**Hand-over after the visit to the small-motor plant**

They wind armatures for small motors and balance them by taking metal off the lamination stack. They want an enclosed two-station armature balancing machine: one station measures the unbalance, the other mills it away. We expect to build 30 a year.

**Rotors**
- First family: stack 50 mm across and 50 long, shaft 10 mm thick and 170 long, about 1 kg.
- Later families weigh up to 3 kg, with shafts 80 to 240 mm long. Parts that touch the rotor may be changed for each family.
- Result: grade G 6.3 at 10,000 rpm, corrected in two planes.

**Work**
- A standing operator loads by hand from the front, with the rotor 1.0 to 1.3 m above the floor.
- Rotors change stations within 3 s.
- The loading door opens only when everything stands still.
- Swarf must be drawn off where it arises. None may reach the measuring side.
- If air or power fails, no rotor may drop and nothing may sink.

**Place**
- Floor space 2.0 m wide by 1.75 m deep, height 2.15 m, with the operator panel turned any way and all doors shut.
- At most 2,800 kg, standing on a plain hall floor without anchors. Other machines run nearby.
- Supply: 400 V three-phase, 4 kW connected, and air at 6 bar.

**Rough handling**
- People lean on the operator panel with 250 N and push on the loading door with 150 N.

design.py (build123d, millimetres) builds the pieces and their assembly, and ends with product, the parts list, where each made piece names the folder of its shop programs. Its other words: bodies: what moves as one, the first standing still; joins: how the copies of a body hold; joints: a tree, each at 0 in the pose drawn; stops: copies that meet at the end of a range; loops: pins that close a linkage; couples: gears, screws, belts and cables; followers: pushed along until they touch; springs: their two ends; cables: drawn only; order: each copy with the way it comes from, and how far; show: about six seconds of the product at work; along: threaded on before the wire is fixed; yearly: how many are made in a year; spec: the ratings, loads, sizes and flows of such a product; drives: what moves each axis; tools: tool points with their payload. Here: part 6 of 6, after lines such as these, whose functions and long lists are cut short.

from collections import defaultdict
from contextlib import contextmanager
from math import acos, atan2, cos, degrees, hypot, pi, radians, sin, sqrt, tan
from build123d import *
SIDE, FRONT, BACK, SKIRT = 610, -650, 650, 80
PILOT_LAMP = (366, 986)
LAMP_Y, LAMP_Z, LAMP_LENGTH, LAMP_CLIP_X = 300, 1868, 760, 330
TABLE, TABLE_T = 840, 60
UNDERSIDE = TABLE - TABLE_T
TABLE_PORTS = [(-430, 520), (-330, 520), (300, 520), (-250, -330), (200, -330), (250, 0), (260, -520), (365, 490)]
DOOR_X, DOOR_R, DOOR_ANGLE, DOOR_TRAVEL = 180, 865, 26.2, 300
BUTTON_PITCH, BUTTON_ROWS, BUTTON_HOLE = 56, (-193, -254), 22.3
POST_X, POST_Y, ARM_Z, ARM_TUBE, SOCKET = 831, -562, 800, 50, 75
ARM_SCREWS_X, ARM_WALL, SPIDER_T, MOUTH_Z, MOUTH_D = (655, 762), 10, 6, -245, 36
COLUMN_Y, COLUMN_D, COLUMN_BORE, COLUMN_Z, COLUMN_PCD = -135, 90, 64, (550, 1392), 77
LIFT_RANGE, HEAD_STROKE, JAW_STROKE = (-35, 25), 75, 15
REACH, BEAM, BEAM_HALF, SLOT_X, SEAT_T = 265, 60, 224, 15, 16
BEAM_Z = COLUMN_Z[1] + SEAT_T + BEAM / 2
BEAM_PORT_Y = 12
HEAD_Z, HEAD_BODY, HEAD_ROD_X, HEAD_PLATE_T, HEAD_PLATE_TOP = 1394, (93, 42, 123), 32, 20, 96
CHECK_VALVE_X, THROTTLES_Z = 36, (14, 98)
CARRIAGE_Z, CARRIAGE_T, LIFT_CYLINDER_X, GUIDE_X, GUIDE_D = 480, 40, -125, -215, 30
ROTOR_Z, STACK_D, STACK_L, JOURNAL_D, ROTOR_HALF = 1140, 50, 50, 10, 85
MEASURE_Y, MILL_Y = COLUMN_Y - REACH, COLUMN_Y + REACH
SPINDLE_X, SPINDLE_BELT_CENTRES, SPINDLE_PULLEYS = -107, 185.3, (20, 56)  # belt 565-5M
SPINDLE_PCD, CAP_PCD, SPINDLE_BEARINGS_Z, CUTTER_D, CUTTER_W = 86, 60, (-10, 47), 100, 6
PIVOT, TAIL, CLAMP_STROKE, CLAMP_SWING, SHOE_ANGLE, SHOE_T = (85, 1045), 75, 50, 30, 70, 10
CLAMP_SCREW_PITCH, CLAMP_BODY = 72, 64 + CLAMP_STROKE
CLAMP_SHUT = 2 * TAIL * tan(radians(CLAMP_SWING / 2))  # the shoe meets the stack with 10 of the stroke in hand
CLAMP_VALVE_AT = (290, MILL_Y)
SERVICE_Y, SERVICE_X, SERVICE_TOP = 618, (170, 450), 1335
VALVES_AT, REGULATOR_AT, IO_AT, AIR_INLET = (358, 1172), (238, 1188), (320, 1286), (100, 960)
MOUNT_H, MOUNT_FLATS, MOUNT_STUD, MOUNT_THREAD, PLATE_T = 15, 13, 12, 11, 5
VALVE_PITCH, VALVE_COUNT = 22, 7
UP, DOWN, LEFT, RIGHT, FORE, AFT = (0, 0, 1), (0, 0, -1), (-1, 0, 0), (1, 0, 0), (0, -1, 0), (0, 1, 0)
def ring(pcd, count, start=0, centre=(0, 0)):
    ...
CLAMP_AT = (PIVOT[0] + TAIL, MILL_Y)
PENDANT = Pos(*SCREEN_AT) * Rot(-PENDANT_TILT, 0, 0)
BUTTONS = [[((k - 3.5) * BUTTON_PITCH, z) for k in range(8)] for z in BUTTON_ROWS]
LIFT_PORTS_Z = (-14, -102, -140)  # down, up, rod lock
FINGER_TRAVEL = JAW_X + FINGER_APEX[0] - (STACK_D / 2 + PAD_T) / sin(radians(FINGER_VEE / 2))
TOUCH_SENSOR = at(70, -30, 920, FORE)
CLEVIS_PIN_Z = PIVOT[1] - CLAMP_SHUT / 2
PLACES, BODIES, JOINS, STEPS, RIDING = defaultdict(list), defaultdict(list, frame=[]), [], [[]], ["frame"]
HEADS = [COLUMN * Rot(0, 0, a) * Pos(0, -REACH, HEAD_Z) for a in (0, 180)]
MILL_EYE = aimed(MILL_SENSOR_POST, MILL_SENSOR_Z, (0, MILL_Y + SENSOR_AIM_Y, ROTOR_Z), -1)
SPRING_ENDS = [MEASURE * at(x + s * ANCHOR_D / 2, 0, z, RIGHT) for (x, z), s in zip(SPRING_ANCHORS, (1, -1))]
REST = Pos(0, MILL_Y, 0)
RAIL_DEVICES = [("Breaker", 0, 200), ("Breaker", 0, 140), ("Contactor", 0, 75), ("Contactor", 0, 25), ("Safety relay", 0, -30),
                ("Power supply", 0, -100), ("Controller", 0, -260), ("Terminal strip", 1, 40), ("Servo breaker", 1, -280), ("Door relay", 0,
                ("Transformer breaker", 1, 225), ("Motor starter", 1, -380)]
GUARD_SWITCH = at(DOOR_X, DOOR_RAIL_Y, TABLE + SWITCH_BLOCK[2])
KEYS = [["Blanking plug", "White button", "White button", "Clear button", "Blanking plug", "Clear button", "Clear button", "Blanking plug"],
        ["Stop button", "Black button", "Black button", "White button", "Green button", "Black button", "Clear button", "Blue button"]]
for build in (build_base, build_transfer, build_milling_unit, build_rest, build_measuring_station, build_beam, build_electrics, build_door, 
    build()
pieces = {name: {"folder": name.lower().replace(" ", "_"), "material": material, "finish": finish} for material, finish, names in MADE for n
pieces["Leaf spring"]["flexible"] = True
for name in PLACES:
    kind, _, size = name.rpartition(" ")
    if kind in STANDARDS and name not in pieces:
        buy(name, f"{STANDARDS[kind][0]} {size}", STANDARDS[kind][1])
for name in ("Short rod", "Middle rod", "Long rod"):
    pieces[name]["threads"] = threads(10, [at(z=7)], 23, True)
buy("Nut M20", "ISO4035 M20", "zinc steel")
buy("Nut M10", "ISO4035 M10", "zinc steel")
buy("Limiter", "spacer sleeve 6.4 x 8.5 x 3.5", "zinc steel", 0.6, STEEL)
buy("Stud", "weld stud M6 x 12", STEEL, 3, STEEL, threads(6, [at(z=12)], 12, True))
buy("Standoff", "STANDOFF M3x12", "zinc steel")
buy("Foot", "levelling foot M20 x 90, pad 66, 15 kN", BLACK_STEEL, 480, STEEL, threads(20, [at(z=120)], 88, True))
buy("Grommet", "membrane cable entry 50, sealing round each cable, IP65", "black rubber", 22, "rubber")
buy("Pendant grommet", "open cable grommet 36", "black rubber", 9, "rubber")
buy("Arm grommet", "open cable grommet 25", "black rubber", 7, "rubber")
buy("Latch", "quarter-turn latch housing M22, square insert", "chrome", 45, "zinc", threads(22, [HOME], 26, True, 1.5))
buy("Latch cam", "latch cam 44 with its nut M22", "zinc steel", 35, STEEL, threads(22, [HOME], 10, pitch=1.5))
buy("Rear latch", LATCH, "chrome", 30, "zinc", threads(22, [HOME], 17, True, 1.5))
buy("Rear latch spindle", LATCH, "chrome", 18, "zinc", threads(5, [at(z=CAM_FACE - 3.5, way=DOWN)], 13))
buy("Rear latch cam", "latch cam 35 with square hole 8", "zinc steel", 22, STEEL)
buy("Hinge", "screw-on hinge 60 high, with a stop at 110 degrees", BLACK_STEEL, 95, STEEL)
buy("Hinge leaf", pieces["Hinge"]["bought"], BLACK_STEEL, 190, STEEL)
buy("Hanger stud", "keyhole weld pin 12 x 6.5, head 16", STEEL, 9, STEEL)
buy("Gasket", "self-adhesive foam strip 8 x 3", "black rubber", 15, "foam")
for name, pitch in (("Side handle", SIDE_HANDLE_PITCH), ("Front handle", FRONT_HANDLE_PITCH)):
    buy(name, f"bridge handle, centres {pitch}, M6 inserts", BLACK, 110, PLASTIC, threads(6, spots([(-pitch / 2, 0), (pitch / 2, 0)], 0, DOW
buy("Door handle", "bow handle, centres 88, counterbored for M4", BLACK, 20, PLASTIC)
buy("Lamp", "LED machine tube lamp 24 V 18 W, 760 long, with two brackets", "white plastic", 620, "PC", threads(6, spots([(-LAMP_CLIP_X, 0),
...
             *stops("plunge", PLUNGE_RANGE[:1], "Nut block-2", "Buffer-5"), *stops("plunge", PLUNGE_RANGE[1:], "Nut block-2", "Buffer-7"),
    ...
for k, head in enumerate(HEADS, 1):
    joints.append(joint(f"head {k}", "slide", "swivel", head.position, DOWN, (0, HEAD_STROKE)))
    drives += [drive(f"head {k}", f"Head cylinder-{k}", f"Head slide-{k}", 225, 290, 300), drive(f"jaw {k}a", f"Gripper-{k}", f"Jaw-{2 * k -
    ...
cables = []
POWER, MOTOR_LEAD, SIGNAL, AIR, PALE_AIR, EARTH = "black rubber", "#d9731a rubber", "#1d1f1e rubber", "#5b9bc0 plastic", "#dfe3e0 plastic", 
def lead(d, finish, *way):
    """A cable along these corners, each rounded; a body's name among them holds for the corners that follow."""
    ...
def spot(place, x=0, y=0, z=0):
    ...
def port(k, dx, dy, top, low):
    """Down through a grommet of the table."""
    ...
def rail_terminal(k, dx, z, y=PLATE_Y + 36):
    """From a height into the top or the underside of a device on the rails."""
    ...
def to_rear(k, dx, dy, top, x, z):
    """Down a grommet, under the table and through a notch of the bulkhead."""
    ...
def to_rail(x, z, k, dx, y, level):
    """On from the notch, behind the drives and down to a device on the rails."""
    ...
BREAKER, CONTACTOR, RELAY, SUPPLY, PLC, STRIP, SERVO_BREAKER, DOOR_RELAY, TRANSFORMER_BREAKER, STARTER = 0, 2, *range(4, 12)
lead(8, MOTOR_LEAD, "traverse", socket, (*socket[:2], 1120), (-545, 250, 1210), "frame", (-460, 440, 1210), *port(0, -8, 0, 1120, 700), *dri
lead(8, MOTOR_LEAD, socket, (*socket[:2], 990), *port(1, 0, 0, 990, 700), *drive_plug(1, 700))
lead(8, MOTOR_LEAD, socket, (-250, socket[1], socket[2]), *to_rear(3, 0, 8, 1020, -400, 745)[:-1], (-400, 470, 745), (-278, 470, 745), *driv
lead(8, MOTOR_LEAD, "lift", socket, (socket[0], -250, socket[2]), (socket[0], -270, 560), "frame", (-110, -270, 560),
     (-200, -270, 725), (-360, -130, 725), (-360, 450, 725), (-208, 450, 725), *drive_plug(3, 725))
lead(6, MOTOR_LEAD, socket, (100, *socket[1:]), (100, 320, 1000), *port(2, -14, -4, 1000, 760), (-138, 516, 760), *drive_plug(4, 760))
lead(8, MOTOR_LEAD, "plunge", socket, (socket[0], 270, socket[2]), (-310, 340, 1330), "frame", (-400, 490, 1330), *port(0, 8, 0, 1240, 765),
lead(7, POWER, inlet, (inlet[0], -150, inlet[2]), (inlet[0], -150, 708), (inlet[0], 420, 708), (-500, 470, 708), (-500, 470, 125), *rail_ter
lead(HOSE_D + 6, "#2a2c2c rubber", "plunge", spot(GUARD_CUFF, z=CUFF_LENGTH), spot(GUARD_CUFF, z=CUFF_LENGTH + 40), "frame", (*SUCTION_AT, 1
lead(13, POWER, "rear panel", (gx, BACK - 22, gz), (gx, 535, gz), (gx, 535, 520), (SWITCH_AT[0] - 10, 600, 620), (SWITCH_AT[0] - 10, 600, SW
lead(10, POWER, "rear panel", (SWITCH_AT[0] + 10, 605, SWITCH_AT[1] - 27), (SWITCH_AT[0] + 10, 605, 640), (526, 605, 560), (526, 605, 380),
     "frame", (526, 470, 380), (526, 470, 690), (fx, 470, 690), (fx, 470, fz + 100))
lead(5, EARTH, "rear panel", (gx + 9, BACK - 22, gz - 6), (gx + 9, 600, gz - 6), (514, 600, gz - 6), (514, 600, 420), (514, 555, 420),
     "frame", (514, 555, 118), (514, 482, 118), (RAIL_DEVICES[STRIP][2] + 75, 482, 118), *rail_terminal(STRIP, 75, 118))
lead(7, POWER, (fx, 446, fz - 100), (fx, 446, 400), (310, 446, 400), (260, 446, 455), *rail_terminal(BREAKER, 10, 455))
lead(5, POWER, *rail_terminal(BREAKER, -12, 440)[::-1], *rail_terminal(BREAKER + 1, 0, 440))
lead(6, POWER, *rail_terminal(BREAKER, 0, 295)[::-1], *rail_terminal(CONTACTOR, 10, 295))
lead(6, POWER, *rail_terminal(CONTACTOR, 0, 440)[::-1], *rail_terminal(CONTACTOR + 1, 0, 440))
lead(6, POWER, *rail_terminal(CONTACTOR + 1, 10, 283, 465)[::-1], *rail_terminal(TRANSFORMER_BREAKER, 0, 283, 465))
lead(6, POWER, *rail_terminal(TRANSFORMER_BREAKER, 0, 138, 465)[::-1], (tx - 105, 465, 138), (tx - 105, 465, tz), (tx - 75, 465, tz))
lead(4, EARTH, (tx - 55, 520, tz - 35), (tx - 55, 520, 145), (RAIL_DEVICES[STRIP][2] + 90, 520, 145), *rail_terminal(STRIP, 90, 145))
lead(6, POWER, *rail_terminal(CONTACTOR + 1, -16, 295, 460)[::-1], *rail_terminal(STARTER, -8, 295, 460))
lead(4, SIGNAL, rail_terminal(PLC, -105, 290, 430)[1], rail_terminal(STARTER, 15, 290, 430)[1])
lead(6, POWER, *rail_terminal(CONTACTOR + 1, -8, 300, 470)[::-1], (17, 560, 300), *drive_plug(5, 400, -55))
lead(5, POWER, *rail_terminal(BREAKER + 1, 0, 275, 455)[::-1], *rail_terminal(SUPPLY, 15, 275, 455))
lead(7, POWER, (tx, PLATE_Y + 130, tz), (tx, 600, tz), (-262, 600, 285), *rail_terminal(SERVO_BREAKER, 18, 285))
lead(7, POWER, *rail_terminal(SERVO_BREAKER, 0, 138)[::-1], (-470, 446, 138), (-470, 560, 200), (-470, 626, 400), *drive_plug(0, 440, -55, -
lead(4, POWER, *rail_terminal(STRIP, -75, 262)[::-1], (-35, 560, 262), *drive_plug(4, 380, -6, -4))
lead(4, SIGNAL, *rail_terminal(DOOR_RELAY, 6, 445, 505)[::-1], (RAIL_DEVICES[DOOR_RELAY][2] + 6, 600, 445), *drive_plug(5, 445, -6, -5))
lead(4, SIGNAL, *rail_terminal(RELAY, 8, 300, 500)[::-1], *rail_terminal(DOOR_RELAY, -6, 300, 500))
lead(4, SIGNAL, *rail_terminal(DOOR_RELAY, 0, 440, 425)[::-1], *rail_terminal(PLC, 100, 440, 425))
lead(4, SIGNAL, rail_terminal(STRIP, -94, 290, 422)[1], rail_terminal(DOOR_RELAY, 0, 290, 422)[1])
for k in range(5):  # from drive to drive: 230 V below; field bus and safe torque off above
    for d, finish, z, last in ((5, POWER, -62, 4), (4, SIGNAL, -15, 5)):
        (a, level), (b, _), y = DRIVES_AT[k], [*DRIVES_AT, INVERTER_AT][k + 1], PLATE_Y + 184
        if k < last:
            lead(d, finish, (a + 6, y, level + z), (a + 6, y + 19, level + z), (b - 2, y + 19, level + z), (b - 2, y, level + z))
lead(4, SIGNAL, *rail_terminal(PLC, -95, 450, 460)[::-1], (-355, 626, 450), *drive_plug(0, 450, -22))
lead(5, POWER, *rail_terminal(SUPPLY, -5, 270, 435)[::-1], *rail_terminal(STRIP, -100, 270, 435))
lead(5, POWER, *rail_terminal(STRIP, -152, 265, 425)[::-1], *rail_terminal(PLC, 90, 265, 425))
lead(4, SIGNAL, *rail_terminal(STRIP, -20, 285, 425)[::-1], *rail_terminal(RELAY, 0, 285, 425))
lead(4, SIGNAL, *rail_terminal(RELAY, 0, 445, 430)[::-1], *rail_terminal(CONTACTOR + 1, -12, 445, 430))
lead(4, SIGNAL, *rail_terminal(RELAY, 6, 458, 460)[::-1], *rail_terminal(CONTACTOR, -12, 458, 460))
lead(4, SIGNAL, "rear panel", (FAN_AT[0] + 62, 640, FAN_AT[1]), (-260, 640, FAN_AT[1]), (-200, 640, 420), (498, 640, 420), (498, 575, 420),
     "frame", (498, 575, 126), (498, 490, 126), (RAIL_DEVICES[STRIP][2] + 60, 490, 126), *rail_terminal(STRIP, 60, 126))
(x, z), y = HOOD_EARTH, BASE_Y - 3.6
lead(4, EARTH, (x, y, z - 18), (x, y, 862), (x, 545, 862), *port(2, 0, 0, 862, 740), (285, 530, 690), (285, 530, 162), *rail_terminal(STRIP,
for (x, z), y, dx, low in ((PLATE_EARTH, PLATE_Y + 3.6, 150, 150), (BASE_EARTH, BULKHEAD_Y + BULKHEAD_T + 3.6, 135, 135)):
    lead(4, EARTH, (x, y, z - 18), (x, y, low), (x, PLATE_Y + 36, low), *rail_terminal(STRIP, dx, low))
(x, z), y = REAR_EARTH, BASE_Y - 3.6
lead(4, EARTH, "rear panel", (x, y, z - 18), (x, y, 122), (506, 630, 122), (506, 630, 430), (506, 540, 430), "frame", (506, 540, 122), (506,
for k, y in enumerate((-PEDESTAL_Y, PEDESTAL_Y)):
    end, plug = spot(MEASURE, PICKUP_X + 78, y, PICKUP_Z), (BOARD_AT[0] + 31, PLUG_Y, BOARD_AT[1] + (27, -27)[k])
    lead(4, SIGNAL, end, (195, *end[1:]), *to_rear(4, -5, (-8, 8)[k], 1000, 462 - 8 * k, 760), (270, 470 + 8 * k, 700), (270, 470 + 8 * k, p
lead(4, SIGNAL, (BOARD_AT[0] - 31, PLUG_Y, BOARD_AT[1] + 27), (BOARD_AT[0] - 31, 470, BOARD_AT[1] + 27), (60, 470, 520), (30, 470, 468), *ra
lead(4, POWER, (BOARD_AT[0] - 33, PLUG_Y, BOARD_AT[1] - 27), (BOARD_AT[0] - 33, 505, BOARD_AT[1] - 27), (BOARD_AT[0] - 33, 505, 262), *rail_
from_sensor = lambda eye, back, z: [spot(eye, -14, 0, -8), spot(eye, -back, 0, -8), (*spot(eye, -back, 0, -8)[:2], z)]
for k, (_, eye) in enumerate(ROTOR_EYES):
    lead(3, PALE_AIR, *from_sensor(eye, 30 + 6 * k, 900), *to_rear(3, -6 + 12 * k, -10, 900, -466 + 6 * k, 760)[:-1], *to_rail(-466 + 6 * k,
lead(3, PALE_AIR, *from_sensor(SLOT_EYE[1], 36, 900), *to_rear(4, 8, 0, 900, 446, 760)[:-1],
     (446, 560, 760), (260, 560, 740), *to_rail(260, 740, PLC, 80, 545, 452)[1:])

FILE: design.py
lead(3, PALE_AIR, *from_sensor(MILL_EYE[1], 36, 935), *to_rear(5, 4, 10, 935, 438, 768)[:-1],
     (438, 580, 768), (240, 580, 740), *to_rail(240, 740, PLC, 70, 565, 458)[1:])
lead(4, SIGNAL, spot(REST * TOUCH_SENSOR, 0, 0, 32), (70, 0, 920), *to_rear(5, 0, 0, 920, 430, 760)[:-1], (430, 570, 760), (250, 570, 740), *to_rail(250, 740, PLC, 60, 556, 446)[1:])
end = spot(GUARD_SWITCH, 160, 0, 20)
lead(5, SIGNAL, end, (362, *end[1:]), (362, -545, 900), *to_rear(6, 0, 0, 900, 414, 750)[:-1],
     (414, 555, 750), (100, 555, 725), *to_rail(100, 725, DOOR_RELAY, -6, 555, 462)[1:-2], *rail_terminal(DOOR_RELAY, -6, 462, 490))
x, z = PILOT_LAMP
lead(5, SIGNAL, (x, FRONT + 30, z), (x, -590, z), (x, -510, 910), *to_rear(6, 0, 10, 910, 422, 740)[:-1], (422, 500, 740), (285, 500, 720), (285, 500, 260), *rail_terminal(STRIP, 150, 260))
lead(5, PALE_AIR, (LAMP_LENGTH / 2, LAMP_Y, LAMP_Z), (480, LAMP_Y, LAMP_Z), (480, 635, LAMP_Z), (480, 635, 880), (480, 526, 880),
     *port(2, 14, 6, 880, 700), (300, 510, 640), (300, 510, 268), *rail_terminal(STRIP, 130, 268))

# pendant: 24 V and network in one cable, the stop button in another; a twin lead from each button to the panel PC
inside = lambda x, y, z: spot(PENDANT, x, y, z)


def through_the_arm(dx, dy, lane):
    """From the pendant's mouth down the post, along the arm and under the table."""
    top, y = inside(0, 166, MOUTH_Z)[2], POST_Y + dy
    return [(POST_X + dx, POST_Y, top), "frame", (POST_X + dx, POST_Y, 1100), (POST_X, y, 950), (POST_X, y, ARM_Z), (522, y, ARM_Z), (478, y, 730), (lane, y, 715)]


lead(10, POWER, "pendant", inside(-3, 40, -139), inside(-3, 40, -175), inside(-3, 60, MOUTH_Z), *through_the_arm(-3, -3, 398),
     (398, 560, 715), (335, 575, 700), (335, 575, 400), (270, 575, 140), (40, 575, 140), *rail_terminal(STRIP, 0, 140))
for name, (x, z) in zip(KEYS[0] + KEYS[1], BUTTONS[0] + BUTTONS[1]):
    if name == "Stop button":
        lead(5, SIGNAL, "pendant", inside(x, 49, z), inside(x, 76, z), inside(-30, 76, -268), inside(7, 68, MOUTH_Z - 4), inside(7, 104, MOUTH_Z), *through_the_arm(5, 5, 408),
             (408, 585, 715), (115, 585, 705), (115, 585, 288), (RAIL_DEVICES[RELAY][2] + 6, 585, 288), *rail_terminal(RELAY, 6, 288, 470))
    elif name != "Blanking plug":
        socket_x = x if z == BUTTON_ROWS[0] else 0.8 * x
        lead(4, SIGNAL, "pendant", inside(x, 40.5, z), inside(x, 56, z), inside(socket_x, 56, z + 35), inside(socket_x, 56, -139))
(x0, z), (x1, _) = BUTTONS[1][0], BUTTONS[1][-1]
lead(4, SIGNAL, "pendant", inside(x1, 30, z - 11), inside(x1, 30, z - 32), inside(x0, 30, z - 32), inside(x0, 30, z - 11))  # reset

# air, and the switches of the cylinders
FACE_Y = SERVICE_Y - PLATE_T


def valve(k, side, y):
    """From in front of the service plate into one of a valve's two ports."""
    x, z = VALVES_AT[0] + VALVE_PITCH * (k - VALVE_COUNT // 2 + side / 4), VALVES_AT[1] + 50
    return [(x, y, z + 22), (x, FACE_Y - 38, z + 22), (x, FACE_Y - 38, z)]


def box_socket(k, y):
    return [(IO_AT[0] + 24 * (k - 3.5), level, IO_AT[1]) for level in (y, FACE_Y - 46)]


(ax, az), (rx, rz) = AIR_INLET, REGULATOR_AT
lead(8, AIR, (ax, BACK + 10, az), (ax, FACE_Y - 39, az), (rx, FACE_Y - 39, az), (rx, FACE_Y - 39, rz - 48))
lead(5, AIR, (rx - 31, 580, rz), (rx - 52, 580, rz), (rx - 52, 580, 1095), (VALVES_AT[0] - 30, 580, 1095), (VALVES_AT[0] - 30, 580, VALVES_AT[1] - 36))
lead(4, SIGNAL, (rx - 31, 595, rz - 25), (rx - 75, 595, rz - 25), (rx - 75, 532, 900), *port(2, 0, 12, 900, 720), (280, 548, 690), (95, 565, 690), (95, 565, 438), *rail_terminal(RELAY, -5, 438, 504))
lead(4, SIGNAL, (VALVES_AT[0] + 85, 600, VALVES_AT[1] - 20), (470, 600, VALVES_AT[1] - 20), (470, 550, 890), *port(2, 7, 7, 890, 690), (270, 540, 676), (85, 575, 676),
     (85, 575, 432), (RAIL_DEVICES[DOOR_RELAY][2], 575, 445), *rail_terminal(DOOR_RELAY, 0, 445, 498))
(x, y), low, high = CLAMP_VALVE_AT, TABLE + 14, TABLE + CLAMP_BODY - 14
lead(6, AIR, (CLAMP_AT[0] + 62, y, low), (x - 9.5, y, low))
lead(6, AIR, (x + 9.5, y, low + 20), (368, y, low + 20), (416, 500, low + 20), *valve(6, -1, 500))
lead(6, AIR, (CLAMP_AT[0] + 62, y, high), (384, y, high), (432, 500, high), *valve(6, 1, 500))
lead(4, AIR, (CLAMP_AT[0] + 55, y - 7, high), (CLAMP_AT[0] + 55, y - 35, high), (x, y - 35, low + 46), (x, y - 9.5, low + 46))  # pilot
for k, (z, outlet) in enumerate(zip(LIFT_PORTS_Z, ((4, -1), (4, 1), (5, -1)))):
    end, lane, level = (LIFT_CYLINDER_X, COLUMN_Y + 52, UNDERSIDE + z), 330 + 7 * k, 750 - 9 * k
    lead(6, AIR, end, (end[0], 30 + 12 * k, end[2]), (lane, 30 + 12 * k, level), (lane, 440, level), *port(2, -6 + 8 * k, -13, 1000, level)[::-1], *valve(*outlet, 505))
lead(3, SIGNAL, (CLAMP_AT[0], MILL_Y + 48, TABLE + 60), (CLAMP_AT[0], 480, TABLE + 60), *box_socket(0, 480))
lead(3, SIGNAL, (LIFT_CYLINDER_X + 20, COLUMN_Y + 37.5, 730), (LIFT_CYLINDER_X + 20, 15, 730), (330, 15, 765), (330, 440, 765), *port(2, -14, 6, 1000, 765)[::-1], (262, 500, 1100), *box_socket(1, 500))
lead(5, SIGNAL, *box_socket(7, 540)[::-1], (460, 540, 1200), (460, 540, 900), *port(2, 14, -3, 900, 680), (314, 517, 480), (-170, 614, 455), (-220, 560, 460), *rail_terminal(PLC, 40, 460))
lead(4, SIGNAL, *box_socket(6, 550)[::-1], (452, 550, 1262), (470, 590, VALVES_AT[1]), (VALVES_AT[0] + 85, 590, VALVES_AT[1]))
for k, head in enumerate(HEADS):
    h, top, sliding = lambda x, y, z: spot(head, x, y, z), BEAM_Z + BEAM / 2 - HEAD_Z, f"head {k + 1}"
    x, y, z = HEAD_BODY[0] / 2 + 9, (HEAD_BODY[1] + HEAD_PLATE_T) / 2 + 9.5, HEAD_PLATE_TOP
    lead(4, PALE_AIR, "swivel", h(CHECK_VALVE_X, y, z + 34), h(CHECK_VALVE_X, 68, z + 34), h(x, 68, THROTTLES_Z[1]), h(x, 18, THROTTLES_Z[1]))
    lead(4, AIR, "swivel", h(-CHECK_VALVE_X, y, z + 50), h(-CHECK_VALVE_X, 78, z + 50), h(x, 78, z + 14), h(x, 60, THROTTLES_Z[0]), h(x, 18, THROTTLES_Z[0]))
    for colour, up in ((AIR, 16), (PALE_AIR, 24)):  # each valve's supply pilots the other
        lead(4, colour, "swivel", *(h(s * (CHECK_VALVE_X - 9.5), y - 9.5, z + up) for s in (-1, 1)))
    to_check_valve = lambda s: ["swivel", h(s * CHECK_VALVE_X, y, z + 14), h(s * CHECK_VALVE_X, 58, z + 14)]
    to_gripper = lambda v: [sliding, h(60, v, -45), h(88 - v / 2, v, -45), h(96 - v / 2, 22 + v, -8), "swivel", h(84 - v / 2, 58 + v / 2, top), h(34, 92 - v, top + 5)]
    lines = [(AIR, to_check_valve(-1), valve(2 * k, -1, 515)),
             (SIGNAL, ["swivel", h(6, 10, HEAD_BODY[2]), h(6, 10, HEAD_BODY[2] + 18), h(3, 36, HEAD_BODY[2] + 18), h(0, 60, HEAD_BODY[2] + 8)], box_socket(4 + k, 480)),
             (PALE_AIR, to_check_valve(1), valve(2 * k, 1, 515)),
             (SIGNAL, to_gripper(12), valve(2 * k + 1, -1, 515)),
             (SIGNAL, to_gripper(0), box_socket(2 + k, 480)),
             (SIGNAL, to_gripper(-12), valve(2 * k + 1, 1, 515))]
    for n, ((finish, start, end), (u, v)) in enumerate(zip(lines, ring(8.4, 6, 120))):
        # along the beam, down the column, and in a hanging loop through the bulkhead to the service plate
        lane, mouth, low, du = 5 * n - 12.5, REACH - BEAM_PORT_Y + v, 320 + 20 * k + v, 16 * k - 8 + u
        lead(4, finish, *start, h(lane, 140, top + 3), h(lane, 195, top + 3), h(u, mouth - 22, top + 24), h(u, mouth, top + 24), h(u, mouth, -60), h(u, REACH - 7 + v, -200),
             h(u, REACH - 7 + v, low - HEAD_Z), "frame", (240 + du, COLUMN_Y + du, low), (TABLE_PORTS[7][0] + du, 0, 706 + v), *port(7, du, v, 1000, 706 + v)[::-1], *end)

TOUCH = -SPINDLE_X - (CUTTER_D + STACK_D) / 2  # the plunge at which the cutter meets the stack
GRIPPED = FINGER_TRAVEL - 0.1


def both(name, value):
    return {name.replace("#", k): value for k in "12"}


product = {
    "name": "Two-station armature balancing machine",
    "yearly": 30,
    "pieces": pieces,
    "bodies": dict(BODIES),
    "joins": JOINS,
    "joints": joints,
    "stops": end_stops,
    "couples": couples,
    "loops": [{"type": "slot", "between": ["bracket", "clamp"], "at": [*CLAMP_AT, CLEVIS_PIN_Z], "axis": list(AFT),
               "along": [cos(radians(CLAMP_SWING)), 0, -sin(radians(CLAMP_SWING))]}],
    "springs": [{"copy": "Belt spring-1", "from": ["tension arm", list(SPRING_ENDS[0].position)], "to": ["frame", list(SPRING_ENDS[1].position)]}],
    "followers": [{"joint": "tension arm", "between": ["Idler-3", "Measuring belt-1"], "toward": -1}],
    "drives": drives,
    "tools": [{"on": f"Gripper-{k}", "at": [0, y, ROTOR_Z - LIFT_RANGE[0] + HEAD_STROKE], "payload_kg": 3} for k, y in ((1, MEASURE_Y), (2, MILL_Y))],
    "cables": cables,
    "order": STEPS[0],
    "show": [
        {"move": {"spin": 1440}, "seconds": 1, "steady": True},
        {"move": {"lift": LIFT_RANGE[0], **both("head #", HEAD_STROKE)}, "seconds": 0.7},
        {"move": both("jaw #a", GRIPPED), "seconds": 0.3},
        {"move": both("jaw #a", 0), "seconds": 0.3},
        {"move": {"lift": LIFT_RANGE[1], **both("head #", 0)}, "seconds": 0.7},
        {"move": {"swivel": 180}, "seconds": 1.2},
        {"move": {"clamp": CLAMP_SHUT - 0.1, "traverse": -15}, "seconds": 0.4},
        {"move": {"plunge": TOUCH, "spindle": 720}, "seconds": 0.6, "steady": True},
        {"move": {"traverse": 15, "spindle": 1440}, "seconds": 0.6, "steady": True},
        {"move": {"plunge": 0, "clamp": 0}, "seconds": 0.4},
        {"move": {"index": 200, "traverse": 0, "swivel": 0}, "seconds": 1.2},
        {"move": {"lift": 0, "door": DOOR_TRAVEL}, "seconds": 0.6},
    ],
    "spec": {"grams": 2500000, "volts": 400, "watts": 4000,
             "loads": [{"on": "Cutter-1", "newtons": 200, "way": list(LEFT)}, {"on": "Door handle-1", "newtons": 150, "way": list(AFT)},
                       {"on": "Pendant shell-1", "newtons": 250, "way": list(AFT)}]},
}
